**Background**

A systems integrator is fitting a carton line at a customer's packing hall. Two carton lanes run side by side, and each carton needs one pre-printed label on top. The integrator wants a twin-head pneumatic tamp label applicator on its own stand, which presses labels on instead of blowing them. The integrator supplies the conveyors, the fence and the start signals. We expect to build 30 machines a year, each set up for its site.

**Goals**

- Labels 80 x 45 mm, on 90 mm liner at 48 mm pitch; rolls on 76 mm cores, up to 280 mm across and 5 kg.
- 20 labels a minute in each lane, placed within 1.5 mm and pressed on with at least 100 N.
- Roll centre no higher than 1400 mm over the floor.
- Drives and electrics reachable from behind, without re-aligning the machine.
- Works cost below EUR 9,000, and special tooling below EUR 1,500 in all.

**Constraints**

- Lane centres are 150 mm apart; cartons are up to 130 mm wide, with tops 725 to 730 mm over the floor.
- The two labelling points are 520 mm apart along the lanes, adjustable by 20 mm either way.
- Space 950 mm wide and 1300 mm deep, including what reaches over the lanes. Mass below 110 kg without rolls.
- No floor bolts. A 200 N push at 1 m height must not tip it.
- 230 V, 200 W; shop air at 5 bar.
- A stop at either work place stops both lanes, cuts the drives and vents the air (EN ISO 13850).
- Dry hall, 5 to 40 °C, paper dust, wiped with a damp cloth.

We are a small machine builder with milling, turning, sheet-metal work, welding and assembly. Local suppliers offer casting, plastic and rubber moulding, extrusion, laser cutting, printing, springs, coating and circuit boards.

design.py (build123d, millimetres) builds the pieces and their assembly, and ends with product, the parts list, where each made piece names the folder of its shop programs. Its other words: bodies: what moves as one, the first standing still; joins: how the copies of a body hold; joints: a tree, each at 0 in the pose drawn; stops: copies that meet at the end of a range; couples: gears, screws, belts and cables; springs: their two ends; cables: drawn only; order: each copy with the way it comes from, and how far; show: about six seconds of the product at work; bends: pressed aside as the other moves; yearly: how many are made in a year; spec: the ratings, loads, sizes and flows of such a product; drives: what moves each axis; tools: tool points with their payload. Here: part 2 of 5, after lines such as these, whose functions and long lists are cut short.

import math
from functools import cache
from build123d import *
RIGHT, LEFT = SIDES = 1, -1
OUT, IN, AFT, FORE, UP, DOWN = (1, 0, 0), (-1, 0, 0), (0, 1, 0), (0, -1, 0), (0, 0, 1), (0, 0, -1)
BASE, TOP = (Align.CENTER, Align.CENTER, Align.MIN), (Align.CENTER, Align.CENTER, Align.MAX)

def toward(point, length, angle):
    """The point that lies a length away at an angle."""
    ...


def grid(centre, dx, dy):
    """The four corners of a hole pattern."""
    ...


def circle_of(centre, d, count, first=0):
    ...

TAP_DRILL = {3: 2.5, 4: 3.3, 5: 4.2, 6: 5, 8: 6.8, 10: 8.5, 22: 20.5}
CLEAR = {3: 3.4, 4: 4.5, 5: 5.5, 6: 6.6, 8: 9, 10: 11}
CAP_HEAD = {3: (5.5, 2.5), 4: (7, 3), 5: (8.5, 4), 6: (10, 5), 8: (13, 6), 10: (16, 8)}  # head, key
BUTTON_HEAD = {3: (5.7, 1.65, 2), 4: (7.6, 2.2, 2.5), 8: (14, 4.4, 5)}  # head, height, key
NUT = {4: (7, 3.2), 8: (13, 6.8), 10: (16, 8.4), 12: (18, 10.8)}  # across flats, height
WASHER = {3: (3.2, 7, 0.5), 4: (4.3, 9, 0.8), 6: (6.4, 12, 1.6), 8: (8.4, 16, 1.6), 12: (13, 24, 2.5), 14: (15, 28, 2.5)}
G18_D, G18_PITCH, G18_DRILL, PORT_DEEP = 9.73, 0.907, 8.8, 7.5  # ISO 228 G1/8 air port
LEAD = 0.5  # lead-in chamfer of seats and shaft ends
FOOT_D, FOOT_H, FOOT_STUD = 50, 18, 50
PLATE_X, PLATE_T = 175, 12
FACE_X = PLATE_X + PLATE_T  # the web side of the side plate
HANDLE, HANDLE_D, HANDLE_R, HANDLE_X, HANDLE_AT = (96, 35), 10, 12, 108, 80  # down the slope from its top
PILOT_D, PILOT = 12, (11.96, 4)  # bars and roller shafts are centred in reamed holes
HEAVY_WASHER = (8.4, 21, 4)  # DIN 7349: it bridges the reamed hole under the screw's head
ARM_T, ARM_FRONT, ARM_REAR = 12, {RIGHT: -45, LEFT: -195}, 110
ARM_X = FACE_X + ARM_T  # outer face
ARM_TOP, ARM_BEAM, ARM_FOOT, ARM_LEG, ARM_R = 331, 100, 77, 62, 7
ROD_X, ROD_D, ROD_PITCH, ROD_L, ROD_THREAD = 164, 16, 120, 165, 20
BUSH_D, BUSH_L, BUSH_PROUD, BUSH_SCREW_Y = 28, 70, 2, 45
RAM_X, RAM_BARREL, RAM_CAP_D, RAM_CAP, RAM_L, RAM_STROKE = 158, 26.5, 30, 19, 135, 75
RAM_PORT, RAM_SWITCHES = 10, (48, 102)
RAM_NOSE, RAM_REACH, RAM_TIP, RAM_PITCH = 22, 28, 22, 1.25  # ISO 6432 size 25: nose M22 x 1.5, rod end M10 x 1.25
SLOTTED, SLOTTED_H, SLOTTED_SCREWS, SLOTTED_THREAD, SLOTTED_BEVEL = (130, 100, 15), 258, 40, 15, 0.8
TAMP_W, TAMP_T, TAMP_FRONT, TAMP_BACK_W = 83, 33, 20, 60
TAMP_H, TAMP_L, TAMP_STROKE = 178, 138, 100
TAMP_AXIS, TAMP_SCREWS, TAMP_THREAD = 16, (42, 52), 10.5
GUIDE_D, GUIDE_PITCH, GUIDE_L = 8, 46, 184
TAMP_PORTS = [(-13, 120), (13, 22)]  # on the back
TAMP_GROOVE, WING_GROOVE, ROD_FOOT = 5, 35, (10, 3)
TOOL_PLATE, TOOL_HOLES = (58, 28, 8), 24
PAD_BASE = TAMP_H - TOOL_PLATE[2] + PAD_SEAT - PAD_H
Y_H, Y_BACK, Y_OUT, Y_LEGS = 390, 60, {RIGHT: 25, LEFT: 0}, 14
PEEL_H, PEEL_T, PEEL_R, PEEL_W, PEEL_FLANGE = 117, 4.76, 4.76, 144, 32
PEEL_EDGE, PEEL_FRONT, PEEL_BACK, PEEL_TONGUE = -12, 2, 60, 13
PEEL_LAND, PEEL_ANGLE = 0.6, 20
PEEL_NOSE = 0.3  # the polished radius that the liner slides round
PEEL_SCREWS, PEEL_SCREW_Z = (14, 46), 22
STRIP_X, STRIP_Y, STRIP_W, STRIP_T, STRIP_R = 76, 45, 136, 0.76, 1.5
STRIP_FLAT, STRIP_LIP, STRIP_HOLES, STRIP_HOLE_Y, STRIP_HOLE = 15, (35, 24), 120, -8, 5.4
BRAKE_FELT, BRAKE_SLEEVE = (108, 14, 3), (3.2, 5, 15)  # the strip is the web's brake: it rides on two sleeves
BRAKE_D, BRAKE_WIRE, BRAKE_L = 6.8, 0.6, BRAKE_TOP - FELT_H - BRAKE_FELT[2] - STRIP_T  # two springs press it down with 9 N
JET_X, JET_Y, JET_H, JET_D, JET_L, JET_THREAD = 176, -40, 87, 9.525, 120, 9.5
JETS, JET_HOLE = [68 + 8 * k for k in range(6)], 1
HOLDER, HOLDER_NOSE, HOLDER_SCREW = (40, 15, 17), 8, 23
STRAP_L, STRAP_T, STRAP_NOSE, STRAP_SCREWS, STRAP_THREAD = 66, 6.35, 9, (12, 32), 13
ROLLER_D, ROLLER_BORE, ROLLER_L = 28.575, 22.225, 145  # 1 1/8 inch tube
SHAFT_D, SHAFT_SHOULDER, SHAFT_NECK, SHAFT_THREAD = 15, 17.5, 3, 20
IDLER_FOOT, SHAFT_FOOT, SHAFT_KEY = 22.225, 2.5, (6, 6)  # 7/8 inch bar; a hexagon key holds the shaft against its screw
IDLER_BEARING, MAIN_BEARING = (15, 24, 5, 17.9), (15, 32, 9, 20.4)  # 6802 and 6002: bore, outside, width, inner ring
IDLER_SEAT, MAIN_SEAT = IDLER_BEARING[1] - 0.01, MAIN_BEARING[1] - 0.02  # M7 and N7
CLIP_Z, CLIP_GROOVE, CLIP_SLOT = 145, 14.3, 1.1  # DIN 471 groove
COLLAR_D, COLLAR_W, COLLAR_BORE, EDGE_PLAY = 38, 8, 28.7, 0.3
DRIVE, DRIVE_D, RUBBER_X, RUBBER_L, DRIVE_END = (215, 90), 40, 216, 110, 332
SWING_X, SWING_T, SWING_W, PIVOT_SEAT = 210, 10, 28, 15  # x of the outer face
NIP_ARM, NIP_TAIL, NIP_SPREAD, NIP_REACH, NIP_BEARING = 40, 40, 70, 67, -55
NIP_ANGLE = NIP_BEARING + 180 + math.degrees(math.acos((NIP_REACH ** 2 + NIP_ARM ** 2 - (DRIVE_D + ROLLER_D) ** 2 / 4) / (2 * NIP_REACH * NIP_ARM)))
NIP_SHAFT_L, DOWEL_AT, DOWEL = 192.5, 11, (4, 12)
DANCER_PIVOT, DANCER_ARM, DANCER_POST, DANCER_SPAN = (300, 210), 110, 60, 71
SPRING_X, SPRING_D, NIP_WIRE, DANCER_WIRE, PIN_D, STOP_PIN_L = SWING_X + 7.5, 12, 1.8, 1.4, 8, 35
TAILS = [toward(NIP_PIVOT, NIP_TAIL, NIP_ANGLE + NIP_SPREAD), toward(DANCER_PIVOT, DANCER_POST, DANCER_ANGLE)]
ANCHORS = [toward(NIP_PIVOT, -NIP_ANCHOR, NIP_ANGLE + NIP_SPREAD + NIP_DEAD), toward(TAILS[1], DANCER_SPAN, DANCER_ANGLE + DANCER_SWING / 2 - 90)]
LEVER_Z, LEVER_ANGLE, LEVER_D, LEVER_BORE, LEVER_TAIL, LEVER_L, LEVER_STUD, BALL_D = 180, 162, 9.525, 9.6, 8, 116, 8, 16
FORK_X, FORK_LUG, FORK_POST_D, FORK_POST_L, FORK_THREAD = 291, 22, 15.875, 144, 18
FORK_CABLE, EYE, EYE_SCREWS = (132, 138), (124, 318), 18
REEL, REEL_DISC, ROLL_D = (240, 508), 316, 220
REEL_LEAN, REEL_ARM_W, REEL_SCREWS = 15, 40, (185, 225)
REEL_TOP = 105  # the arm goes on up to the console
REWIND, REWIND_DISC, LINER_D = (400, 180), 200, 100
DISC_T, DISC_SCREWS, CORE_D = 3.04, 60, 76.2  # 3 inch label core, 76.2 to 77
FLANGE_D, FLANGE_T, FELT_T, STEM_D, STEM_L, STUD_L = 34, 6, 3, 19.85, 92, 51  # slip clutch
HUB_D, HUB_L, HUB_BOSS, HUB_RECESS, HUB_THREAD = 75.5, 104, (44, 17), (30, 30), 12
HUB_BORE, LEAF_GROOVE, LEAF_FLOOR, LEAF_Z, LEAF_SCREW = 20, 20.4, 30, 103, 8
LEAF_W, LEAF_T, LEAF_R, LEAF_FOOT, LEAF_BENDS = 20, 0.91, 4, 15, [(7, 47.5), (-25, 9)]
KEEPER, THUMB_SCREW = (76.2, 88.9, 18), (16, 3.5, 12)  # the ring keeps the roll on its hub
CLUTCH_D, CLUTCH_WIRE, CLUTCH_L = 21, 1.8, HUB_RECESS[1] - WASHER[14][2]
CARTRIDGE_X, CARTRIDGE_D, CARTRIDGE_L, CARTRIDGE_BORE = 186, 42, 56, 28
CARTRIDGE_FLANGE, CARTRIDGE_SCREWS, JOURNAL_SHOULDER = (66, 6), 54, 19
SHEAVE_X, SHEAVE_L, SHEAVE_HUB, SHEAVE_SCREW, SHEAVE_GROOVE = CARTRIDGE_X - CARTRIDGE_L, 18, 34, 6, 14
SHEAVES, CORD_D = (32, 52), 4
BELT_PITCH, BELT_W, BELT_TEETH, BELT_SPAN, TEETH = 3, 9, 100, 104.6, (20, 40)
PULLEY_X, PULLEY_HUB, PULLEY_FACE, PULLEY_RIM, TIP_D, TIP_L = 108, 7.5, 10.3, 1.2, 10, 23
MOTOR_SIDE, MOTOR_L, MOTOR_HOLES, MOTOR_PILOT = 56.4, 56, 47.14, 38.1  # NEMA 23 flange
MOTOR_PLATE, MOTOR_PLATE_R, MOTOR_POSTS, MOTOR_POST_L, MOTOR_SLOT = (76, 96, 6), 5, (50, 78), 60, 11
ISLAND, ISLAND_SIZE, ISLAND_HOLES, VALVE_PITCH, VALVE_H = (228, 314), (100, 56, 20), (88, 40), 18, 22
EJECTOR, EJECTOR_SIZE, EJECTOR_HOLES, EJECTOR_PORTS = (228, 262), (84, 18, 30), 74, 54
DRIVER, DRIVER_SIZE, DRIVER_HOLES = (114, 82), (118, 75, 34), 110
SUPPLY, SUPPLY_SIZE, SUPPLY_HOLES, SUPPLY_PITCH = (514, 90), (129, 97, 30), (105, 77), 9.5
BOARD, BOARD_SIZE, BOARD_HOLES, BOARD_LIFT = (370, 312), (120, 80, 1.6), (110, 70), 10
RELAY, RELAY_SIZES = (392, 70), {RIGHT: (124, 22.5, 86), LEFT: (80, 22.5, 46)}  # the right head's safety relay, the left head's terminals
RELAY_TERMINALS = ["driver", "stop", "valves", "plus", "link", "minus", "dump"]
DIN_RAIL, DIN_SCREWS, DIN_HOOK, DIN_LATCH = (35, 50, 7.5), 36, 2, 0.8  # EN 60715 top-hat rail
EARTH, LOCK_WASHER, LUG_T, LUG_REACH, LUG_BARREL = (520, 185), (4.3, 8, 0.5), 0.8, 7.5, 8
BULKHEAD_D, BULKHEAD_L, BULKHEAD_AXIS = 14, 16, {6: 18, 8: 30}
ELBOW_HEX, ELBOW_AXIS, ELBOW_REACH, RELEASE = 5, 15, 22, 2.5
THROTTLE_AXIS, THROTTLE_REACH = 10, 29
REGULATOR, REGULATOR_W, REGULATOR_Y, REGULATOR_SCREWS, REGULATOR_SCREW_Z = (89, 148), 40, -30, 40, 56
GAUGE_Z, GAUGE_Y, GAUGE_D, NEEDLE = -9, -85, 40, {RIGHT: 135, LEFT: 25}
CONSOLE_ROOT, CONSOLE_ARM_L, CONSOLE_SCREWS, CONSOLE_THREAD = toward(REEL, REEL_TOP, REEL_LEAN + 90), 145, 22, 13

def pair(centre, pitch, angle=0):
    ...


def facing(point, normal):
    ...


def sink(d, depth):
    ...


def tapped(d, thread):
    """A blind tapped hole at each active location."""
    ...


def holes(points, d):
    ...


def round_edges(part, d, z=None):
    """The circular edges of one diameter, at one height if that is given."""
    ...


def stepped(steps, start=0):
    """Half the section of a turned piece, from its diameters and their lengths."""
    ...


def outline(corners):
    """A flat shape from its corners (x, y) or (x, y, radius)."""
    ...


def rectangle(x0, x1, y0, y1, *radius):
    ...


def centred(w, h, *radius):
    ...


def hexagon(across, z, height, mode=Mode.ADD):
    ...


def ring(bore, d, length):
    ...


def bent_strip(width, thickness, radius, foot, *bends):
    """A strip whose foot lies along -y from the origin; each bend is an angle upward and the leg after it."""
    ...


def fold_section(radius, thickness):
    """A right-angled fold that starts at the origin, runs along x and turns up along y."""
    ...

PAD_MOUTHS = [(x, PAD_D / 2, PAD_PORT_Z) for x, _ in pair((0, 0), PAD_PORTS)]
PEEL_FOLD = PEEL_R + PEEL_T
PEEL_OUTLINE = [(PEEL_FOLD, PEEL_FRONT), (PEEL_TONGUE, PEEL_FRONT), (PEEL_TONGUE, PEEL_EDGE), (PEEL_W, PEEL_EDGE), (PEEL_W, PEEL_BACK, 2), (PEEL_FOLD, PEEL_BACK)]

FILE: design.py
PEEL_TAPPED = pair((STRIP_X, STRIP_Y + STRIP_HOLE_Y), STRIP_HOLES)
PEEL_BEVEL = (PEEL_T - PEEL_LAND) / math.tan(math.radians(PEEL_ANGLE))


def peel_plate(s):
    with BuildPart() as plate:
        extrude(outline(PEEL_OUTLINE), amount=-PEEL_T)
        extrude(Plane((PEEL_FOLD, PEEL_FRONT, -PEEL_T), IN, AFT) * fold_section(PEEL_R, PEEL_T), amount=PEEL_BACK - PEEL_FRONT, dir=AFT)
        extrude(Plane.YZ * outline([(PEEL_FRONT, PEEL_R), (PEEL_BACK, PEEL_R), (PEEL_BACK, PEEL_FLANGE, 2), (PEEL_FRONT, PEEL_FLANGE, 2)]), amount=PEEL_T)
        extrude(Plane.YZ * outline([(PEEL_EDGE, -PEEL_LAND), (PEEL_EDGE, -PEEL_T), (PEEL_EDGE + PEEL_BEVEL, -PEEL_T)]), amount=PEEL_W, mode=Mode.SUBTRACT)
        fillet(plate.edges().filter_by(Axis.X).group_by(Axis.Y)[0], PEEL_NOSE)
        holes([facing((0, y, PEEL_SCREW_Z), OUT) for y in PEEL_SCREWS], CLEAR[5])
        holes(PEEL_TAPPED, 3)
        if s == LEFT:
            mirror(about=Plane.YZ, mode=Mode.REPLACE)
    return plate.part


def make_right_peel_plate():
    return peel_plate(RIGHT)


def make_left_peel_plate():
    return peel_plate(LEFT)


def make_guide_strip():
    with BuildPart() as strip:
        add(bent_strip(STRIP_W, STRIP_T, STRIP_R, STRIP_FLAT, STRIP_LIP))
        holes(pair((0, STRIP_HOLE_Y), STRIP_HOLES), STRIP_HOLE)
    return strip.part


def make_brake_felt():
    with BuildPart() as felt:
        extrude(outline(centred(*BRAKE_FELT[:2], 1)), amount=BRAKE_FELT[2])
    return felt.part


def make_brake_spring():
    return ring(BRAKE_D - 2 * BRAKE_WIRE, BRAKE_D, BRAKE_L)


def make_assist_tube():
    with BuildPart() as tube:
        add(ring(TAP_DRILL[6], JET_D, JET_L))
        with Locations(facing((0, 0, 0), DOWN), (0, 0, JET_L)):
            sink(6, JET_THREAD)
        with Locations(*[facing((JET_D / 2, 0, z), OUT) for z in JETS]):
            sink(JET_HOLE, JET_D / 2)
    return tube.part


HOLDER_OUTLINE = rectangle(-HOLDER_NOSE, HOLDER[0] - HOLDER_NOSE, -HOLDER[1] / 2, HOLDER[1] / 2)
HOLDER_BORE, HOLDER_AXIS = 9.6, JET_H - ARM_FOOT
STRAP_HOLES = [(y - JET_Y, 0) for y in STRAP_SCREWS]
STRAP_OUTLINE = rectangle(HOLDER_SCREW - STRAP_NOSE, HOLDER_SCREW - STRAP_NOSE + STRAP_L, -HOLDER[1] / 2, HOLDER[1] / 2, 2)


def make_tube_holder():
    with BuildPart() as holder:
        extrude(outline(HOLDER_OUTLINE), amount=HOLDER[2])
        holes([facing((0, 0, HOLDER_AXIS), AFT)], HOLDER_BORE)
        holes([(HOLDER_SCREW, 0)], CLEAR[4])
        with Locations(facing((0, 0, 0), DOWN)):
            sink(4, HOLDER_AXIS)
    return holder.part


def make_tube_strap():
    with BuildPart() as strap:
        extrude(outline(STRAP_OUTLINE), amount=STRAP_T)
        holes([(HOLDER_SCREW, 0)], 4)
        holes(STRAP_HOLES, CLEAR[5])
    return strap.part


# Rollers

SHAFT_PLAY, KEY_PLAY, KEY_CHIPS = 0.02, 0.1, 3
IDLER_SHAFT_L = SHAFT_NECK + ROLLER_L
ROLLER_SEATS = (IDLER_BEARING[2], IDLER_SHAFT_L - CLIP_Z + IDLER_BEARING[2])
JOURNAL_D, FAR_BEARING = SHAFT_D - SHAFT_PLAY, CLIP_Z - IDLER_BEARING[2]


def roller_shaft(foot, length):
    """Its screw draws the foot straight against the plate or the arm; the bearings are outside that clamp."""
    with BuildPart() as shaft:
        revolve(stepped([PILOT, (foot, SHAFT_FOOT), (SHAFT_SHOULDER, SHAFT_NECK - SHAFT_FOOT), (JOURNAL_D, CLIP_Z - SHAFT_NECK),
                         (CLIP_GROOVE, CLIP_SLOT), (JOURNAL_D, length - CLIP_Z - CLIP_SLOT)], -PILOT[1]))
        chamfer(round_edges(shaft, PILOT[0], -PILOT[1]) + round_edges(shaft, JOURNAL_D, length), LEAD)
        with Locations(facing((0, 0, -PILOT[1]), DOWN)):
            tapped(8, SHAFT_THREAD)
    return shaft.part


def make_idler_shaft():
    key, deep = SHAFT_KEY
    with BuildPart() as shaft:
        add(roller_shaft(IDLER_FOOT, IDLER_SHAFT_L))
        hexagon(key + KEY_PLAY, IDLER_SHAFT_L, -deep, Mode.SUBTRACT)
        with Locations((0, 0, IDLER_SHAFT_L)):
            sink(key, deep + KEY_CHIPS)
    return shaft.part


def make_nip_shaft():
    """A dowel keys its foot to the swing arm; the lever passes through its tip."""
    with BuildPart() as shaft:
        add(roller_shaft(ROLLER_D, NIP_SHAFT_L))
        holes([(-DOWEL_AT, 0)], DOWEL[0])
        holes([facing((0, 0, LEVER_Z), OUT)], LEVER_BORE)
        with Locations((0, 0, NIP_SHAFT_L)):
            sink(5, NIP_SHAFT_L - LEVER_Z)
    return shaft.part


def make_idler_tube():
    with BuildPart() as tube:
        add(ring(ROLLER_BORE, ROLLER_D, ROLLER_L))
        for end, depth in zip((facing((0, 0, 0), DOWN), Pos(0, 0, ROLLER_L)), ROLLER_SEATS):
            with Locations(end):
                sink(IDLER_SEAT, depth)
        chamfer([e for z in (0, ROLLER_L) for d in (ROLLER_D, IDLER_SEAT) for e in round_edges(tube, d, z)], LEAD)
    return tube.part


def make_nip_tube():
    return make_idler_tube()  # knurled over the web's width, and drawn smooth


def make_guide_collar():
    with BuildPart() as collar:
        add(ring(COLLAR_BORE, COLLAR_D, COLLAR_W))
        chamfer(collar.edges().filter_by(GeomType.CIRCLE), LEAD)
        with Locations(facing((COLLAR_D / 2, 0, COLLAR_W / 2), OUT)):
            sink(4, COLLAR_D / 2)
    return collar.part


SWING_POST = toward((0, 0), NIP_TAIL, NIP_SPREAD)
SWING_HOLES = {PIVOT_SEAT: (0, 0), PILOT_D: (NIP_ARM, 0), PIN_D: SWING_POST, DOWEL[0]: toward((NIP_ARM, 0), -DOWEL_AT, LEVER_ANGLE - NIP_ANGLE)}
DANCER_HOLES = {PIVOT_SEAT: (0, 0), PILOT_D: (DANCER_ARM, 0), PIN_D: (DANCER_POST, 0)}


def swing_outline():
    with BuildSketch() as shape:
        Polygon((0, 0), (NIP_ARM, 0), SWING_POST, align=None)
        offset(amount=SWING_W / 2)
    return shape.sketch


def dancer_outline():
    with BuildSketch() as shape:
        SlotCenterPoint((DANCER_ARM / 2, 0), (0, 0), SWING_W)
    return shape.sketch


def swinging_arm(rim, seats):
    with BuildPart() as lever:
        extrude(rim, amount=SWING_T / 2, both=True)
        for d, point in seats.items():
            holes([point], d)
        chamfer(round_edges(lever, PIVOT_SEAT), LEAD)
    return lever.part


def make_swing_arm():
    return swinging_arm(swing_outline(), SWING_HOLES)


def make_dancer_arm():
    return swinging_arm(dancer_outline(), DANCER_HOLES)


PIN_BAR, PIN_SEAT, PIN_GROOVE, PIN_HEAD = 9.525, 10, (5.5, 2), 2.5  # the hooks slip over the head
PIN_END = SPRING_X + PIN_GROOVE[1] / 2 + PIN_HEAD
PIN_L, ANCHOR_L = (PIN_END - face + PIN_SEAT for face in (SWING_X, FACE_X))


def spring_pin(length):
    with BuildPart() as pin:
        revolve(stepped([(PIN_D - SHAFT_PLAY, PIN_SEAT), (PIN_BAR, length - PIN_SEAT - PIN_GROOVE[1] - PIN_HEAD), PIN_GROOVE, (PIN_D, PIN_HEAD)]))
        chamfer(round_edges(pin, PIN_D - SHAFT_PLAY, 0) + round_edges(pin, PIN_D, length), LEAD)
    return pin.part


def make_spring_post():
    return spring_pin(PIN_L)


def make_spring_anchor():
    return spring_pin(ANCHOR_L)


SPRING_L = [math.dist(anchor, tail) + PIN_GROOVE[0] for anchor, tail in zip(ANCHORS, TAILS)]


def make_nip_spring():
    return ring(SPRING_D - 2 * NIP_WIRE, SPRING_D, SPRING_L[0])


def make_dancer_spring():
    return ring(SPRING_D - 2 * DANCER_WIRE, SPRING_D, SPRING_L[1])


RELIEF = {5: (3.8, 1.5), 12: (9.4, 3.15)}  # thread reliefs: diameter, width
LEVER_STEPS = [(LEVER_D, LEVER_TAIL + LEVER_L), RELIEF[5], (5, LEVER_STUD - RELIEF[5][1])]


def make_nip_lever():
    with BuildPart() as lever:
        revolve(stepped(LEVER_STEPS, -LEVER_TAIL))
        chamfer(round_edges(lever, LEVER_D, -LEVER_TAIL) + round_edges(lever, 5, LEVER_L + LEVER_STUD), LEAD)
    return lever.part


def make_sensor_post():
    with BuildPart() as post:
        Cylinder(FORK_POST_D / 2, FORK_POST_L, align=BASE)
        chamfer(round_edges(post, FORK_POST_D), LEAD)
        with Locations(facing((0, 0, 0), DOWN)):
            tapped(8, FORK_THREAD)
        with Locations((0, 0, FORK_POST_L)):
            tapped(6, FORK_THREAD)
    return post.part


# Drive and reels; the shafts count from the outer face of their bearing housing

CARTRIDGE_FIT, SPIGOT_L = CARTRIDGE_D - 0.04, CARTRIDGE_X - PLATE_X
CARTRIDGE_STEPS = [(CARTRIDGE_FIT, SPIGOT_L), CARTRIDGE_FLANGE, (CARTRIDGE_D, CARTRIDGE_L - SPIGOT_L - CARTRIDGE_FLANGE[1])]
JOURNAL_L, CORE_NECK = CARTRIDGE_L + SHEAVE_L + 1, 4
DRIVE_STEPS = [(TIP_D - SHAFT_PLAY, TIP_L), (JOURNAL_D, JOURNAL_L), (JOURNAL_SHOULDER, CORE_NECK), (ROLLER_D, DRIVE_END - CARTRIDGE_X - CORE_NECK)]
TIP_FLAT, TIP_FLAT_D, TIP_FLAT_Z = 4.2, 6, PULLEY_X - PULLEY_HUB / 2 - CARTRIDGE_X  # seat of the pulley's set screw
STEM_STEPS = [(FLANGE_D, FLANGE_T), (STEM_D, STEM_L), RELIEF[12], (12, STUD_L - RELIEF[12][1])]
REWIND_STEPS = [(JOURNAL_D, JOURNAL_L), (JOURNAL_SHOULDER, ARM_X - CARTRIDGE_X), *STEM_STEPS]
SPINDLE_SPIGOT, SPINDLE_SEAT = (16, 5), 5.5
SPINDLE_STEPS = [(SPINDLE_SPIGOT[0] - 0.04, SPINDLE_SPIGOT[1]), *STEM_STEPS]
PIVOT_END, PIVOT_FLOAT, PIVOT_BAR, PIVOT_PRESS = 3, 0.3, 19.05, 0.04
PIVOT_CLIP = -CARTRIDGE_L - PIVOT_FLOAT
PIVOT_STEPS = [(JOURNAL_D, PIVOT_END - CLIP_SLOT), (CLIP_GROOVE, CLIP_SLOT), (JOURNAL_D, -PIVOT_CLIP), (PIVOT_BAR, SWING_X - SWING_T - CARTRIDGE_X), (PIVOT_SEAT + PIVOT_PRESS, SWING_T)]


def make_bearing_housing():
    with BuildPart() as housing:
        revolve(stepped(CARTRIDGE_STEPS))
        Hole(CARTRIDGE_BORE / 2)
        with Locations(facing((0, 0, 0), DOWN), (0, 0, CARTRIDGE_L)):
            sink(MAIN_SEAT, MAIN_BEARING[2])
        chamfer([e for z, d in ((0, CARTRIDGE_FIT), (CARTRIDGE_L, CARTRIDGE_D)) for e in round_edges(housing, d, z) + round_edges(housing, MAIN_SEAT, z)], LEAD)
        with PolarLocations(CARTRIDGE_SCREWS / 2, 3):
            Hole(CLEAR[5] / 2)
    return housing.part


def stepped_shaft(steps, start):
    with BuildPart() as shaft:
        revolve(stepped(steps, start))
        chamfer(shaft.edges().group_by(Axis.Z)[0], LEAD)
        chamfer(shaft.edges().group_by(Axis.Z)[-1], 1)
    return shaft.part


def make_drive_shaft():
    with BuildPart() as shaft:
        add(stepped_shaft(DRIVE_STEPS, -JOURNAL_L - TIP_L))
        chamfer(round_edges(shaft, JOURNAL_D, -JOURNAL_L), LEAD)
        with Locations(facing((TIP_D / 2, 0, TIP_FLAT_Z), OUT)):
            sink(TIP_FLAT_D, TIP_D / 2 - TIP_FLAT)
    return shaft.part


def make_drive_sleeve():
    """Vulcanised on the drive shaft's core, then skimmed true."""
    return ring(ROLLER_D, DRIVE_D, RUBBER_L)


def make_pivot_shaft():
    return stepped_shaft(PIVOT_STEPS, PIVOT_CLIP - PIVOT_END)


def make_rewind_shaft():
    return stepped_shaft(REWIND_STEPS, -JOURNAL_L)


def make_unwind_spindle():
    with BuildPart() as spindle:
        add(stepped_shaft(SPINDLE_STEPS, -SPINDLE_SPIGOT[1]))
        with Locations(facing((0, 0, -SPINDLE_SPIGOT[1]), DOWN)):
            tapped(8, SHAFT_THREAD)
    return spindle.part


SHEAVE_BORE, SHEAVE_RIM = SHAFT_D, 8


def sheave_steps(d):
    hub = [(SHEAVE_HUB, SHEAVE_L - 1)] if d + 2 == SHEAVE_HUB else [(SHEAVE_HUB, SHEAVE_L - 1 - SHEAVE_RIM), (d + 2, SHEAVE_RIM)]
    return [(JOURNAL_SHOULDER, 1), *hub]


def sheave(d):
    with BuildPart() as pulley:
        revolve(stepped(sheave_steps(d)))
        with BuildSketch(Plane.XZ):
            SlotCenterPoint((d / 2 + CORD_D, SHEAVE_GROOVE), (d / 2, SHEAVE_GROOVE), CORD_D)
        revolve(mode=Mode.SUBTRACT)
        Hole(SHEAVE_BORE / 2)
        with Locations(facing((SHEAVE_HUB / 2, 0, SHEAVE_SCREW), OUT)):
            sink(5, SHEAVE_HUB / 2)
    return pulley.part


def make_small_sheave():
    return sheave(SHEAVES[0])


def make_large_sheave():
    return sheave(SHEAVES[1])


MOTOR_SCREWS, MOTOR_SLOTS, MOTOR_BORE = grid((0, 0), MOTOR_HOLES, MOTOR_HOLES), grid((0, 0), *MOTOR_POSTS), MOTOR_PILOT + 0.1


def make_motor_plate():
    with BuildPart() as plate:
        with BuildSketch():
            RectangleRounded(*MOTOR_PLATE[:2], MOTOR_PLATE_R)
            with Locations(*MOTOR_SLOTS):
                SlotOverall(MOTOR_SLOT, CLEAR[6], mode=Mode.SUBTRACT)  # tightens the belt
        extrude(amount=MOTOR_PLATE[2])
        Hole(MOTOR_BORE / 2)
        holes(MOTOR_SCREWS, 4)
    return plate.part


REEL_TOP_HOLES = pair((-REEL_TOP, 0), CONSOLE_SCREWS)


def reel_arm_outline():
    with BuildSketch() as shape:
        SlotCenterPoint(((REEL_SCREWS[1] - REEL_TOP) / 2, 0), (-REEL_TOP, 0), REEL_ARM_W)
    return shape.sketch


def make_reel_arm():
    with BuildPart() as bar:
        extrude(reel_arm_outline(), amount=ARM_T / 2, both=True)
        with Locations((0, 0, ARM_T / 2)):
            CounterBoreHole(CLEAR[8] / 2, SPINDLE_SPIGOT[0] / 2, SPINDLE_SEAT)
        chamfer(round_edges(bar, SPINDLE_SPIGOT[0], ARM_T / 2), LEAD)
        holes([(x, 0) for x in REEL_SCREWS], CLEAR[8])
        holes(REEL_TOP_HOLES, 6)
    return bar.part


HUB_STEPS = [HUB_BOSS, (HUB_D, HUB_L)]
LEAF_SEATS = [((0, k * LEAF_FLOOR, LEAF_Z + LEAF_SCREW), (0, k, 0)) for k in (-1, 1)]
DISC_HOLES, DISC_BORE = circle_of((0, 0), DISC_SCREWS, 3), HUB_BOSS[0] + 0.3


def make_reel_hub():
    with BuildPart() as hub:
        revolve(stepped(HUB_STEPS))
        chamfer(hub.edges().group_by(Axis.Z)[-1], 2)
        Hole(HUB_BORE / 2)
        with Locations((0, 0, HUB_BOSS[1] + HUB_L)):
            sink(*HUB_RECESS)
        with Locations(*[facing((*p, HUB_BOSS[1]), DOWN) for p in DISC_HOLES]):
            tapped(4, HUB_THREAD)
        with Locations(*[Plane(at, OUT, way).location for at, way in LEAF_SEATS]):
            Box(LEAF_GROOVE, 2 * HUB_L, HUB_D / 2, align=BASE, mode=Mode.SUBTRACT)
            tapped(4, HUB_THREAD)
    return hub.part


def make_core_leaf():
    """As it sits in a core, which rides up the long leg."""
    with BuildPart() as leaf:
        add(bent_strip(LEAF_W, LEAF_T, LEAF_R, LEAF_FOOT, *LEAF_BENDS))
        holes([(0, -LEAF_SCREW)], CLEAR[4])
    return leaf.part


def make_roll_keeper():
    with BuildPart() as keeper:
        add(ring(*KEEPER))
        chamfer(keeper.edges().filter_by(GeomType.CIRCLE), LEAD)
        with Locations(facing((KEEPER[1] / 2, 0, KEEPER[2] / 2), OUT)):
            sink(4, KEEPER[1] / 2)
    return keeper.part


def disc(d):
    with BuildPart() as sheet:
        add(ring(DISC_BORE, d, DISC_T))
        holes(DISC_HOLES, CLEAR[4])
    return sheet.part


def make_unwind_disc():
    return disc(REEL_DISC)


def make_rewind_disc():
    return disc(REWIND_DISC)


def make_felt_washer():
    return ring(HUB_BORE, FLANGE_D, FELT_T)


def make_clutch_spring():
    return ring(CLUTCH_D - 2 * CLUTCH_WIRE, CLUTCH_D, CLUTCH_L)


def make_control_board():
    with BuildPart() as board:
        Box(*BOARD_SIZE, align=BASE)
        holes(grid((0, 0), *BOARD_HOLES), 3.2)
    return board.part


# Standard fasteners

def make_cap_screw(d, length):
    head, key = CAP_HEAD[d]
    with BuildPart() as screw:
        revolve(stepped([(d, length), (head, d)], -length))
        chamfer(screw.edges().group_by(Axis.Z)[-1] + screw.edges().group_by(Axis.Z)[0], d / 10)
        hexagon(key, d, -0.55 * d, Mode.SUBTRACT)
    return screw.part


def make_button_screw(d, length):
    head, height, key = BUTTON_HEAD[d]
    with BuildPart() as screw:
        Cylinder(d / 2, length, align=TOP)
        Cylinder(head / 2, height, align=BASE)
        fillet(screw.edges().group_by(Axis.Z)[-1], 0.85 * height)
        hexagon(key, height, -0.6 * height, Mode.SUBTRACT)
    return screw.part


def make_set_screw(d, length):
    with BuildPart() as screw:
        Cylinder(d / 2, length, align=TOP)
        chamfer(screw.edges().group_by(Axis.Z)[0], 0.12 * d)
        hexagon(d / 2, 0, -0.4 * length, Mode.SUBTRACT)
    return screw.part


def hex_nut(d, across, height):
    with BuildPart() as nut:
        hexagon(across, 0, height)
        Hole(d / 2)
    return nut.part


def make_nut(d):
    return hex_nut(d, *NUT[d])

def make_lock_nut():
    with BuildPart() as nut:
        add(make_nut(12))
        add(ring(12, 16.9, 14.4))
    return nut.part


def make_washer(d):
    return ring(*WASHER[d])


def make_heavy_washer():
    return ring(*HEAVY_WASHER)


def make_slot_nut():
    half = [(3.9, 1.2), (3.9, 0), (6.75, 0), (6.75, -4), (4.35, -6.4)]
    with BuildPart() as nut:
        extrude(Plane.YZ * outline(half + [(-y, z) for y, z in half[::-1]]), amount=11, both=True)
        Hole(8 / 2)
    return nut.part


def make_thumb_screw():
    head, height, length = THUMB_SCREW
    with BuildPart() as screw:
        revolve(stepped([(4, length), (head, height)], -length))
        chamfer(round_edges(screw, head) + round_edges(screw, 4, -length), LEAD)
    return screw.part


def make_dowel(d, length):
    with BuildPart() as pin:
        Cylinder(d / 2, length, align=BASE)
        chamfer(pin.edges().filter_by(GeomType.CIRCLE), d / 10)
    return pin.part


def make_handle():
    (a, _), (b, _) = pair((0, 0), HANDLE[0])
    with BuildPart() as handle:
        with BuildLine(Plane.XZ) as bow:
            FilletPolyline((a, 0), (a, HANDLE[1]), (b, HANDLE[1]), (b, 0), radius=HANDLE_R)
        with BuildSketch(Pos(a, 0)):
            Circle(HANDLE_D / 2)
        sweep(path=bow.wire())
        with Locations(facing((a, 0, 0), DOWN), facing((b, 0, 0), DOWN)):
            sink(4, 12)
    return handle.part


def make_grommet(hole, bore, panel, cut=None):
    """The panel lies under z = 0; a D-shaped one is open where it is cut."""
    with BuildPart() as grommet:
        revolve(stepped([(hole, panel), (hole + 4, 2)], -panel))
        fillet(round_edges(grommet, hole + 4, 2), 0.8)
        with Locations((0, 0, -panel)):
            Cone(hole / 2 - 0.5, hole / 2 + 0.8, 3, align=TOP)  # barb
        Hole(bore / 2)
        if cut:
            split(bisect_by=Plane.YZ.offset(cut), keep=Keep.BOTTOM)
    return grommet.part


def make_cable_bush():
    with BuildPart() as bush:
        revolve(stepped([(CLEAR[8] + 0.2, PLATE_T), (13, 1.5)], -PLATE_T))
        Hole(6 / 2)
    return bush.part


def make_standoff(d, across, length, stud):
    with BuildPart() as post:
        hexagon(across, 0, length)
        Cylinder(d / 2, stud, align=TOP)
        with Locations((0, 0, length)):
            sink(d, 2 * d + 1)
    return post.part


def make_circlip():
    with BuildPart() as clip:
        with BuildSketch():
            with Locations((0, 0.4)):
                Circle(CLIP_GROOVE / 2 + 1.8)
            with Locations((0, -CLIP_GROOVE / 2 - 0.5)):
                Rectangle(10, 4)  # lugs
            Circle(CLIP_GROOVE / 2, mode=Mode.SUBTRACT)
            Rectangle(3.3, CLIP_GROOVE, align=(Align.CENTER, Align.MAX), mode=Mode.SUBTRACT)
            with Locations(*pair((0, -8.2), 6.7)):
                Circle(0.85, mode=Mode.SUBTRACT)
        extrude(amount=1)
    return clip.part


def make_lock_washer():
    with BuildPart() as washer:
        add(ring(*LOCK_WASHER))
        with PolarLocations(LOCK_WASHER[1] / 2, 10):
            Box(1.8, 0.8, LOCK_WASHER[2], align=BASE, mode=Mode.SUBTRACT)
    return washer.part


def make_earth_lug():
    with BuildPart() as lug:
        with BuildSketch():
            Circle(4)
            SlotCenterPoint((LUG_REACH / 2, 0), (LUG_REACH, 0), 4)
        extrude(amount=LUG_T)
        Hole(4.3 / 2)
        with Locations((LUG_REACH, 0, LUG_T)):
            add(ring(2.6, 3.8, LUG_BARREL))
    return lug.part


def make_levelling_foot():
    with BuildPart() as foot:
        Cone(FOOT_D / 2, FOOT_D / 2 - 6, FOOT_H - 6, align=BASE)
        hexagon(17, 0, FOOT_H)
        Cylinder(10 / 2, FOOT_H + FOOT_STUD, align=BASE)
    return foot.part


# Bought bearings and guides

def make_inner_ring(bearing):
    return ring(bearing[0], bearing[3], bearing[2])


def make_outer_ring(bearing):
    bore, d, width, inner = bearing
    with BuildPart() as outer:
        add(ring(inner + 0.1, d, width))
        with Locations(facing((0, 0, 0), DOWN), (0, 0, width)):
            sink(d - inner + bore, 0.3)  # the seals lie below the faces
    return outer.part


def make_slide_rod():
    with BuildPart() as rod:
        Cylinder(ROD_D / 2, ROD_L, align=BASE)
        chamfer(round_edges(rod, ROD_D), LEAD)
        with Locations(facing((0, 0, 0), DOWN), (0, 0, ROD_L)):
            sink(6, ROD_THREAD)
    return rod.part


def make_ball_bush():
    with BuildPart() as bush:
        add(ring(BUSH_D - 4, BUSH_D, BUSH_L))
        chamfer(round_edges(bush, BUSH_D), LEAD)
        with Locations((0, 0, 2)):
            add(ring(ROD_D + 0.04, BUSH_D - 4, BUSH_L - 4))
    return bush.part


BUSH_SEAL_T, BUSH_SEALS = 1.2, (0.8, BUSH_L - 2)


def make_bush_seal():
    return ring(ROD_D - 0.9, BUSH_D - 4, BUSH_SEAL_T)  # as moulded: the rod spreads its lip


def make_ball_knob():
    with BuildPart() as knob:
        with Locations((0, 0, BALL_D / 2 - 1)):
            Sphere(BALL_D / 2)
        split(bisect_by=Plane.XY)
        with Locations(facing((0, 0, 0), DOWN)):
            sink(5, LEVER_STUD + 2)
    return knob.part


# Bought cylinders

RAM_PORTS = [(RAM_CAP_D / 2, 0, -z) for z in (RAM_PORT, RAM_L - RAM_PORT)]


def make_slide_cylinder():
    with BuildPart() as body:
        revolve(stepped([(RAM_CAP_D, RAM_CAP), (RAM_BARREL, RAM_L - 2 * RAM_CAP), (RAM_CAP_D, RAM_CAP), (22, RAM_NOSE)], -RAM_L))
        chamfer(round_edges(body, RAM_CAP_D) + round_edges(body, 22, RAM_NOSE), 1)
        with Locations((0, 0, -RAM_CAP)):
            sink(25, RAM_L - 2 * RAM_CAP)
        with Locations((0, 0, RAM_NOSE)):
            sink(10.1, RAM_NOSE + RAM_CAP)
        with Locations(*[facing(p, OUT) for p in RAM_PORTS]):
            sink(G18_D, PORT_DEEP)
    return body.part


def make_slide_piston():
    piston = RAM_L - 2 * RAM_CAP - RAM_STROKE
    with BuildPart() as rod:
        revolve(stepped([(24.9, piston), (10, RAM_STROKE + RAM_CAP + RAM_REACH + RAM_TIP)], RAM_CAP - RAM_L))
        chamfer(rod.edges().group_by(Axis.Z)[-1], 1)
        with Locations(*[(*p, RAM_REACH) for p in pair((0, 0), 10)]):
            Box(1, 10, 5, align=TOP, mode=Mode.SUBTRACT)  # spanner flats
    return rod.part


def make_slide_switch():
    with BuildPart() as switch:
        Cylinder(RAM_BARREL / 2 + 0.6, 5)
        with Locations((RAM_BARREL / 2 + 3, 0, 0)):
            Box(7, 8, 22)
        Hole(RAM_BARREL / 2)
        split(bisect_by=Plane.YZ.offset(-3.4))  # the clip reaches a little past the barrel's middle
    return switch.part


TAMP_HOLES = grid((0, SLOTTED_H - TAMP_H), *TAMP_SCREWS)
TAMP_RODS = pair((0, 0), GUIDE_PITCH) + [(0, 0)]
TAMP_MOUTHS = [(x, TAMP_T - TAMP_AXIS, z) for x, z in TAMP_PORTS]
TAMP_CAP, TAMP_SWITCH_L, TAMP_SWITCH = 12, 22, (TAMP_GROOVE, TAMP_T - TAMP_AXIS - 2.5, 105)


def make_tamp_cylinder():
    with BuildPart() as body:
        with BuildSketch():
            with Locations((0, -TAMP_AXIS)):
                Rectangle(TAMP_W, TAMP_FRONT, align=(Align.CENTER, Align.MIN))
                Rectangle(TAMP_BACK_W, TAMP_T, align=(Align.CENTER, Align.MIN))
            with Locations(*pair((0, TAMP_T - TAMP_AXIS), 2 * TAMP_GROOVE), *pair((0, TAMP_FRONT - TAMP_AXIS), 2 * WING_GROOVE)):
                Rectangle(4.2, 9, mode=Mode.SUBTRACT)  # switch grooves
        extrude(amount=TAMP_L)
        holes(pair((0, 0), GUIDE_PITCH), GUIDE_D + 0.06)
        with Locations((0, 0, TAMP_L - TAMP_CAP)):
            sink(20, TAMP_L - 2 * TAMP_CAP)
            sink(GUIDE_D + 0.1, TAMP_L)
        with Locations(*[(*p, TAMP_L) for p in pair((0, 0), GUIDE_PITCH)]):
            sink(GUIDE_D + 5, 1)  # wipers
        with Locations(*[facing((*p, 0), DOWN) for p in TAMP_RODS]):
            sink(ROD_FOOT[0] + 2.5, ROD_FOOT[1] + 0.5)
        with Locations(*[facing((x, -TAMP_AXIS, z), FORE) for x, z in TAMP_HOLES]):
            sink(6, TAMP_THREAD)
        with Locations(*[facing((x, -TAMP_AXIS, z), FORE) for x, z in pair((0, 6), TOOL_HOLES)]):
            sink(3.5, 3)
        with Locations(*[facing(p, AFT) for p in TAMP_MOUTHS]):
            sink(G18_D, PORT_DEEP - 1)
    return body.part


def make_tamp_rods():
    with BuildPart() as rods:
        Box(*TOOL_PLATE, align=TOP)
        with Locations(*pair((0, 0), GUIDE_PITCH)):
            Cylinder(GUIDE_D / 2, GUIDE_L, align=BASE)
            Cylinder(ROD_FOOT[0] / 2, ROD_FOOT[1], align=BASE)
        hexagon(ROD_FOOT[0], 0, ROD_FOOT[1])  # the piston rod's lock nut
        chamfer(rods.edges().group_by(Axis.Z)[-1], LEAD)
        revolve(stepped([(GUIDE_D, TAMP_CAP + TAMP_STROKE), (19.9, TAMP_L - 2 * TAMP_CAP - TAMP_STROKE)]))
        with Locations(*pair((0, 0), TOOL_HOLES)):
            sink(5, TOOL_PLATE[2])
    return rods.part


def make_tamp_switch():
    with BuildPart() as switch:
        Box(4.2, 4, TAMP_SWITCH_L, align=BASE)
    return switch.part


# Bought air fittings: each seats on z = 0 and takes its tube from +x

COLLET_L, COLLET_BEAD, SWIVEL, TUBE_IN = 5, 0.4, (6, 4), 12


def collet(tube, play=0):
    """The sleeve of a release collar; its bead catches in the fitting."""
    return stepped([(tube + 2 + 2 * COLLET_BEAD + play, 1), (tube + 2 + play, COLLET_L - 1)], -COLLET_L)


def tube_socket(tube, mouth, depth=10):
    """Room for a tube and its release collar, under the mouth of a push-in fitting."""
    with Locations(mouth):
        sink(tube + 0.2, depth)
        add(Solid.revolve(collet(tube, 0.04).face(), 360, Axis.Z), mode=Mode.SUBTRACT)


def socket_arm(tube, d, axis, reach):
    mouth = facing((reach - RELEASE, 0, axis), OUT)
    with Locations(mouth):
        Cylinder(d / 2, reach - RELEASE, align=TOP)
    tube_socket(tube, mouth)


def make_release_collar(tube):
    with BuildPart() as collar:
        Cylinder(tube / 2 + 3.25, RELEASE, align=BASE)
        chamfer(collar.edges().filter_by(GeomType.CIRCLE), 0.6)
        revolve(collet(tube))
        Hole(tube / 2)
    return collar.part


def make_elbow_stud(d, across):
    with BuildPart() as stud:
        hexagon(across, 0, ELBOW_HEX)
        revolve(stepped([(d, 6 + ELBOW_HEX), SWIVEL], -6))
        Hole(3.5 / 2)
    return stud.part


def make_elbow_body():
    with BuildPart() as body:
        revolve(stepped([(10, ELBOW_AXIS - ELBOW_HEX + 6)], ELBOW_HEX))
        fillet(body.edges().group_by(Axis.Z)[-1], 4)
        socket_arm(6, 11, ELBOW_AXIS, ELBOW_REACH)
        revolve(stepped([SWIVEL, (3.5, ELBOW_AXIS - ELBOW_HEX - 2)], ELBOW_HEX), mode=Mode.SUBTRACT)
        with Locations(facing((ELBOW_REACH, 0, ELBOW_AXIS), OUT)):
            sink(3, ELBOW_REACH)
    return body.part


def make_throttle_stud():
    with BuildPart() as stud:
        revolve(stepped([(G18_D, 6), (8, 23), (4, 6), (9, 4)], -6))
        hexagon(13, 0, 3)
        hexagon(12, 17, 5)
        hexagon(8, 23, 3)  # lock nut of the needle
        chamfer(stud.edges().group_by(Axis.Z)[-1], LEAD)
    return stud.part


def make_throttle_body():
    with BuildPart() as body:
        revolve(stepped([(14.5, 14)], 3))
        socket_arm(6, 11.5, THROTTLE_AXIS, THROTTLE_REACH)
        Hole(8 / 2)
    return body.part


def make_bulkhead_body(tube):
    axis, d = BULKHEAD_AXIS[tube], tube + 6
    with BuildPart() as body:
        revolve(stepped([(BULKHEAD_D, BULKHEAD_L), (20, 4), (d + 1, axis - 3 + d / 2)], -BULKHEAD_L))
        fillet(body.edges().group_by(Axis.Z)[-1], d / 2 - 1)
        fillet(round_edges(body, 20, 4), 1.5)
        socket_arm(tube, d, axis, ELBOW_REACH)
        with Locations((0, 0, axis + 2)):
            sink(tube + 0.2, axis + 2 + BULKHEAD_L)
        with Locations(facing((ELBOW_REACH, 0, axis), OUT)):
            sink(3, ELBOW_REACH)
    return body.part


def make_bulkhead_nut():
    return hex_nut(BULKHEAD_D, 17, 4)


Y_LEG, Y_TOP = 20, 42
Y_MOUTHS = [facing((*p, RELEASE), DOWN) for p in pair((0, 0), Y_LEGS)] + [Pos(0, 0, Y_TOP - RELEASE)]


def make_vacuum_y():
    with BuildPart() as body:
        with BuildSketch(Plane.XY.offset(RELEASE)):
            SlotCenterToCenter(Y_LEGS, 13)
        extrude(amount=Y_LEG)
        fillet(body.edges().group_by(Axis.Z)[-1], 5)
        revolve(stepped([(14, Y_TOP - Y_LEG)], Y_LEG - RELEASE))
        for mouth, tube, depth in zip(Y_MOUTHS, (6, 6, 8), (14, 14, 26)):
            tube_socket(tube, mouth, depth)
    return body.part


def make_pad_tubes(s):
    """From the pad's two elbows up to the Y, in the pad's coordinates."""
    with BuildPart() as tubes:
        for (x, y, z), (leg, _) in zip(PAD_MOUTHS, pair((s * Y_OUT[s], 0), Y_LEGS)):
            low, high = Vector(x, y + ELBOW_AXIS, z + ELBOW_REACH), Vector(leg, Y_BACK, Y_H - PAD_BASE)
            with BuildLine() as line:
                Line(low - (0, 0, TUBE_IN), low)
                Spline(low, (x + (leg - x) / 4, Y_BACK - 3, low.Z + 70), high, tangents=(UP, UP))
                Line(high, high + (0, 0, TUBE_IN))
            with BuildSketch(Plane(low - (0, 0, TUBE_IN))):
                Circle(6 / 2)
                Circle(4 / 2, mode=Mode.SUBTRACT)
            sweep(path=line.wire())
    return tubes.part


def make_cable_tie(bundle):
    with BuildPart() as tie:
        Cylinder(bundle / 2 + 1, 2.5)
        with Locations((bundle / 2 + 2.5, 0)):
            Box(4, 4.5, 4.5)
        Hole(bundle / 2)
    return tie.part


# Bought regulator: its bracket lies on y = 0, its ports on z = 0

REGULATOR_TOP, BRACKET_T, BONNET = 31, 2, [(20, 28), (21, 2)]
REGULATOR_PORTS = [(k * (REGULATOR_W / 2 + 1), REGULATOR_Y, 0) for k in (1, -1)]  # inlet, outlet
GAUGE_PORT = (0, REGULATOR_Y - REGULATOR_W / 2, GAUGE_Z)


def make_regulator_body():
    with BuildPart() as body:
        with Locations((0, REGULATOR_Y, -24)):
            Box(REGULATOR_W, REGULATOR_W, 38, align=BASE)
            chamfer(body.edges().filter_by(Axis.Z), 4)
        with BuildSketch(Plane.XY.offset(14)):
            with Locations((0, REGULATOR_Y)):
                RectangleRounded(REGULATOR_W, REGULATOR_W, 7)
        extrude(amount=REGULATOR_TOP - 14)
        with Locations((0, REGULATOR_Y, REGULATOR_TOP)):
            add(Solid.revolve(stepped(BONNET).face(), 360, Axis.Z))
        with Locations(facing(GAUGE_PORT, FORE)):
            sink(G18_D, PORT_DEEP)
        with Locations((0, REGULATOR_Y, -4)):
            Box(REGULATOR_W + 2, 26, 32)  # port faces
        with Locations(*[facing(p, (p[0], 0, 0)) for p in REGULATOR_PORTS]):
            sink(G18_D, PORT_DEEP)
    return body.part


def make_regulator_knob():
    with BuildPart() as knob:
        revolve(stepped([(28, BRACKET_T), (37, 9), (29, 5), (26, 29)], REGULATOR_TOP))
        fillet(knob.edges().group_by(Axis.Z)[-1], 2.5)
        for d, z, height in ((38, REGULATOR_TOP + BRACKET_T, 9), (27, REGULATOR_TOP + 19, 26)):
            with Locations((0, 0, z)):
                with PolarLocations(d / 2, 12):
                    Cylinder(1.4, height, align=BASE, mode=Mode.SUBTRACT)  # grip flutes
        revolve(stepped(BONNET, REGULATOR_TOP), mode=Mode.SUBTRACT)
    return knob.part


def make_regulator_bracket():
    with BuildPart() as bracket:
        with BuildSketch(Plane.XY.offset(REGULATOR_TOP)):
            with Locations((0, REGULATOR_Y)):
                Circle(19)
            Rectangle(38, -REGULATOR_Y, align=(Align.CENTER, Align.MAX))
            with Locations((0, REGULATOR_Y)):
                Circle(14, mode=Mode.SUBTRACT)
        extrude(amount=BRACKET_T)
        with BuildSketch(Plane.XZ):
            with Locations((0, REGULATOR_SCREW_Z - 3)):
                RectangleRounded(53, 20, 1.5)
            with Locations((0, REGULATOR_TOP)):
                Rectangle(38, 20, align=(Align.CENTER, Align.MIN))
            with Locations(*pair((0, REGULATOR_SCREW_Z), REGULATOR_SCREWS)):
                Circle(CLEAR[4] / 2, mode=Mode.SUBTRACT)
        extrude(amount=BRACKET_T)
    return bracket.part


GAUGE_L, DIAL_DEEP, BEZEL_L, BEZEL_BORE, ARBOR_D = REGULATOR_Y - REGULATOR_W / 2 - GAUGE_Y, 2.5, 6, 36.5, 1.5


def make_gauge_case():
    with BuildPart() as case:
        revolve(stepped([(G18_D, 6), (14, 8), (GAUGE_D, GAUGE_L - 8 - BEZEL_L), (BEZEL_BORE, BEZEL_L - DIAL_DEEP), (ARBOR_D, 1.1)], DIAL_DEEP - GAUGE_L - 6))
        fillet(round_edges(case, GAUGE_D, DIAL_DEEP + 8 - GAUGE_L), 2)
    return case.part


def make_gauge_bezel():
    with BuildPart() as bezel:
        with Locations((0, 0, DIAL_DEEP - BEZEL_L)):
            add(ring(BEZEL_BORE, GAUGE_D, BEZEL_L))
        fillet(round_edges(bezel, GAUGE_D, DIAL_DEEP), 1)
    return bezel.part


def make_gauge_dial():
    with BuildPart() as dial:
        with BuildSketch():
            Circle(BEZEL_BORE / 2)
            Circle(ARBOR_D / 2, mode=Mode.SUBTRACT)
            with PolarLocations(15.5, 21, -45, 270, endpoint=True):
                Rectangle(1.6, 0.3, mode=Mode.SUBTRACT)
            with PolarLocations(14.8, 5, -45, 270, endpoint=True):
                Rectangle(3, 0.6, mode=Mode.SUBTRACT)
        extrude(amount=0.5)
    return dial.part


def make_gauge_pointer():
    with BuildPart() as pointer:
        with BuildSketch(Plane.XY.offset(0.5)):
            Polygon((-9, -1.8), (14.5, -0.2), (14.5, 0.2), (-9, 1.8), align=None)
            Circle(2.6)
            Circle(ARBOR_D / 2, mode=Mode.SUBTRACT)
        extrude(amount=0.6)
    return pointer.part


# Bought motor, pulleys and belts

MOTOR_FLANGE, MOTOR_SHAFT, MOTOR_FLAT = 5, (8, 21), 3.5
MOTOR_LEADS = (-MOTOR_SIDE / 2, 0, 8 - MOTOR_L)


def make_motor_body():
    with BuildPart() as motor:
        Box(MOTOR_SIDE, MOTOR_SIDE, MOTOR_L, align=TOP)
        chamfer(motor.edges().filter_by(Axis.Z), 4)
        with BuildSketch(Plane.XY.offset(-MOTOR_FLANGE)):
            with Locations(*grid((0, 0), MOTOR_SIDE, MOTOR_SIDE)):
                RectangleRounded(19, 19, 4)  # room for the screw heads
        extrude(amount=-MOTOR_L, mode=Mode.SUBTRACT)
        Cylinder(MOTOR_PILOT / 2, 1.6, align=BASE)
        holes(MOTOR_SCREWS, 5.1)
        with Locations((0, 0, 1.6)):
            sink(MOTOR_SHAFT[0] + 0.1, 21.6)
    return motor.part


def make_motor_shaft():
    with BuildPart() as shaft:
        revolve(stepped([(MOTOR_SHAFT[0], MOTOR_SHAFT[1] + 20)], -20))
        with Locations((MOTOR_FLAT, 0, MOTOR_SHAFT[1])):
            Box(2, MOTOR_SHAFT[0], 15, align=(Align.MIN, Align.CENTER, Align.MAX), mode=Mode.SUBTRACT)
    return shaft.part


BELT_LAND, BELT_BACK, BELT_TOOTH = 0.38, 0.8, [(1.1, 0), (0.75, 0.8), (0.35, 1.15)]
PITCH_R = [teeth * BELT_PITCH / (2 * math.pi) for teeth in TEETH]
PULLEY_BOSS = (22, 28)


def make_timing_pulley(k, bore, screw):
    rim = PITCH_R[k] - BELT_LAND
    with BuildPart() as pulley:
        revolve(stepped([(PULLEY_BOSS[k], PULLEY_HUB), (2 * rim + 5, PULLEY_RIM), (2 * rim, PULLEY_FACE), (2 * rim + 5, PULLEY_RIM)]))
        with BuildSketch(Plane.XY.offset(PULLEY_HUB + PULLEY_RIM)):
            with PolarLocations(rim - 0.28, TEETH[k]):
                Circle(1)
        extrude(amount=PULLEY_FACE, mode=Mode.SUBTRACT)
        Hole(bore / 2)
        with Locations(facing((PULLEY_BOSS[k] / 2, 0, PULLEY_HUB / 2), OUT)):
            sink(screw, PULLEY_BOSS[k] / 2)
    return pulley.part


def belt_loop(r1, r2, span):
    """A loop that runs round a wheel at the origin and another on the x axis."""
    slope = math.degrees(math.asin((r1 - r2) / span))
    a, b = toward((0, 0), r1, 90 - slope), toward((span, 0), r2, 90 - slope)
    with BuildLine() as loop:
        Line(a, b)
        ThreePointArc(b, (span + r2, 0), (b[0], -b[1]))
        Line((b[0], -b[1]), (a[0], -a[1]))
        ThreePointArc((a[0], -a[1]), (-r1, 0), a)
    return loop.wire()


def make_timing_belt():
    line = belt_loop(*PITCH_R[::-1], BELT_SPAN)
    flanks = [(-u, depth) for u, depth in BELT_TOOTH] + BELT_TOOTH[::-1]
    spots = [(((k + 0.5) * BELT_PITCH + u) / (BELT_TEETH * BELT_PITCH), depth) for k in range(BELT_TEETH) for u, depth in flanks]
    with BuildPart() as belt:
        with BuildSketch():
            make_face(belt_loop(*(r + BELT_BACK for r in PITCH_R[::-1]), BELT_SPAN).edges())
            add(outline([tuple(line @ t + (line % t).cross(Vector(UP)) * (BELT_LAND + depth))[:2] for t, depth in spots]), mode=Mode.SUBTRACT)
        extrude(amount=BELT_W / 2, both=True)
    return belt.part


def make_round_belt():
    line = belt_loop(SHEAVES[0] / 2, SHEAVES[1] / 2, math.dist(DRIVE, REWIND))
    with BuildPart() as belt:
        with BuildSketch(Plane(line @ 0, z_dir=line % 0)):
            Circle(CORD_D / 2)
        sweep(path=line)
    return belt.part


# Bought controls: each seats on z = 0

ISLAND_FEED = (ISLAND_HOLES[0] / 2, 0, ISLAND_SIZE[2])
VALVE_PORTS = pair((0, 0), 16, 90)
DRIVER_TERMINALS = {"signal": (-32, 0), "power": (0, 0), "motor": (32, 0)}
SUPPLY_TERMINALS = {name: (SUPPLY_SIZE[0] / 2 - 8, (k - 3) * SUPPLY_PITCH, 17) for k, name in enumerate(("L", "N", "PE", "-1", "-2", "+1", "+2"))}


def make_valve_manifold():
    with BuildPart() as base:
        Box(*ISLAND_SIZE, align=BASE)
        holes(grid((0, 0), *ISLAND_HOLES), CLEAR[4])
        with Locations(ISLAND_FEED):
            sink(8.2, 14)
    return base.part


def make_solenoid_valve(ports):
    with BuildPart() as valve:
        Box(VALVE_PITCH - 1, ISLAND_SIZE[1], VALVE_H, align=BASE)
        chamfer(valve.edges().filter_by(Axis.X).group_by(Axis.Z)[-1], 4)
        with Locations(*[(*p, VALVE_H) for p in ports]):
            sink(6.2, 14)
    return valve.part


def make_ejector():
    with BuildPart() as ejector:
        Box(*EJECTOR_SIZE[:2], 6, align=BASE)
        Box(EJECTOR_PORTS + 12, *EJECTOR_SIZE[1:], align=BASE)
        holes(pair((0, 0), EJECTOR_HOLES), CLEAR[4])
        for (x, y), d in zip(pair((0, 0), EJECTOR_PORTS), (8.2, 6.2)):
            with Locations((x, y, EJECTOR_SIZE[2])):
                sink(d, 14)
    return ejector.part


def make_stepper_driver():
    with BuildPart() as driver:
        Box(*DRIVER_SIZE[:2], 4, align=BASE)
        Box(DRIVER_SIZE[0] - 18, DRIVER_SIZE[1], DRIVER_SIZE[2] - 8, align=BASE)
        with Locations(*DRIVER_TERMINALS.values()):
            Box(24, 12, DRIVER_SIZE[2], align=BASE)
        holes(pair((0, 0), DRIVER_HOLES), CLEAR[4])
    return driver.part


def make_power_supply():
    with BuildPart() as supply:
        Box(*SUPPLY_SIZE[:2], 3, align=BASE)
        with Locations((-8.5, 0)):
            Box(SUPPLY_SIZE[0] - 17, *SUPPLY_SIZE[1:], align=BASE)
        with Locations(*SUPPLY_TERMINALS.values()):
            Box(14, SUPPLY_PITCH - 1.5, 16, align=TOP)
        with Locations((-8.5, 0, SUPPLY_SIZE[2])):
            with GridLocations(12, 1, 8, 1):
                Box(4, 76, 2, mode=Mode.SUBTRACT)  # vents
        with Locations(*[facing((*p, 0), DOWN) for p in grid((0, 0), *SUPPLY_HOLES)]):
            sink(3, 4.6)
    return supply.part


def make_din_rail():
    width, length, height = DIN_RAIL
    half = [(13.5, 0), (13.5, height - 1), (width / 2, height - 1), (width / 2, height), (12.5, height), (12.5, 1)]
    with BuildPart() as rail:
        extrude(Plane.XZ * outline(half + [(-x, z) for x, z in half[::-1]]), amount=length / 2, both=True)
        holes(pair((0, 0), DIN_SCREWS, 90), CLEAR[4])
    return rail.part


def relay_terminal(s, name):
    length, _, height = RELAY_SIZES[s]
    return (RELAY_TERMINALS.index(name) - 3) * length / 8, 0, height


def make_rail_unit(s):
    """A case with a row of terminals; its foot hooks behind one brim of the rail and latches behind the other."""
    length, width, height = RELAY_SIZES[s]
    with BuildPart() as case:
        with Locations((0, 0, -3)):
            Box(length, width, height, align=BASE)
        with Locations(*[relay_terminal(s, name) for name in RELAY_TERMINALS]):
            Box(length / 8 - 2, width - 2, 3, align=TOP)
        Box(DIN_RAIL[0], width, 1, align=TOP, mode=Mode.SUBTRACT)
        with Locations(((DIN_HOOK - DIN_LATCH) / 2, 0)):
            Box(DIN_RAIL[0] - DIN_HOOK - DIN_LATCH, width, 3, align=TOP, mode=Mode.SUBTRACT)
    return case.part


FORK_GAP, FORK_THROAT, FORK_L = 3, 27, 50


def make_gap_sensor():
    lug = FORK_X + FORK_L - FACE_X - FORK_POST_L
    with BuildPart() as fork:
        extrude(outline(rectangle(-13, 9, -10, 10, 2)), amount=FORK_L)
        extrude(outline(rectangle(0, FORK_LUG + 8, -10, 10, 2)).moved(Pos(0, 0, FORK_L)), amount=-lug)
        Box(FORK_GAP, 20, FORK_THROAT, align=BASE, mode=Mode.SUBTRACT)
        holes([(FORK_LUG, 0)], CLEAR[6])
    return fork.part


def make_web_end_sensor():
    with BuildPart() as sensor:
        Box(12, EYE_SCREWS + 9, 57, align=BASE)
        fillet(sensor.edges().group_by(Axis.Z)[-1], 1)
        with Locations(*[facing((*p, 0), DOWN) for p in pair((0, 0), EYE_SCREWS, 90)]):
            sink(4, 10)
    return sensor.part
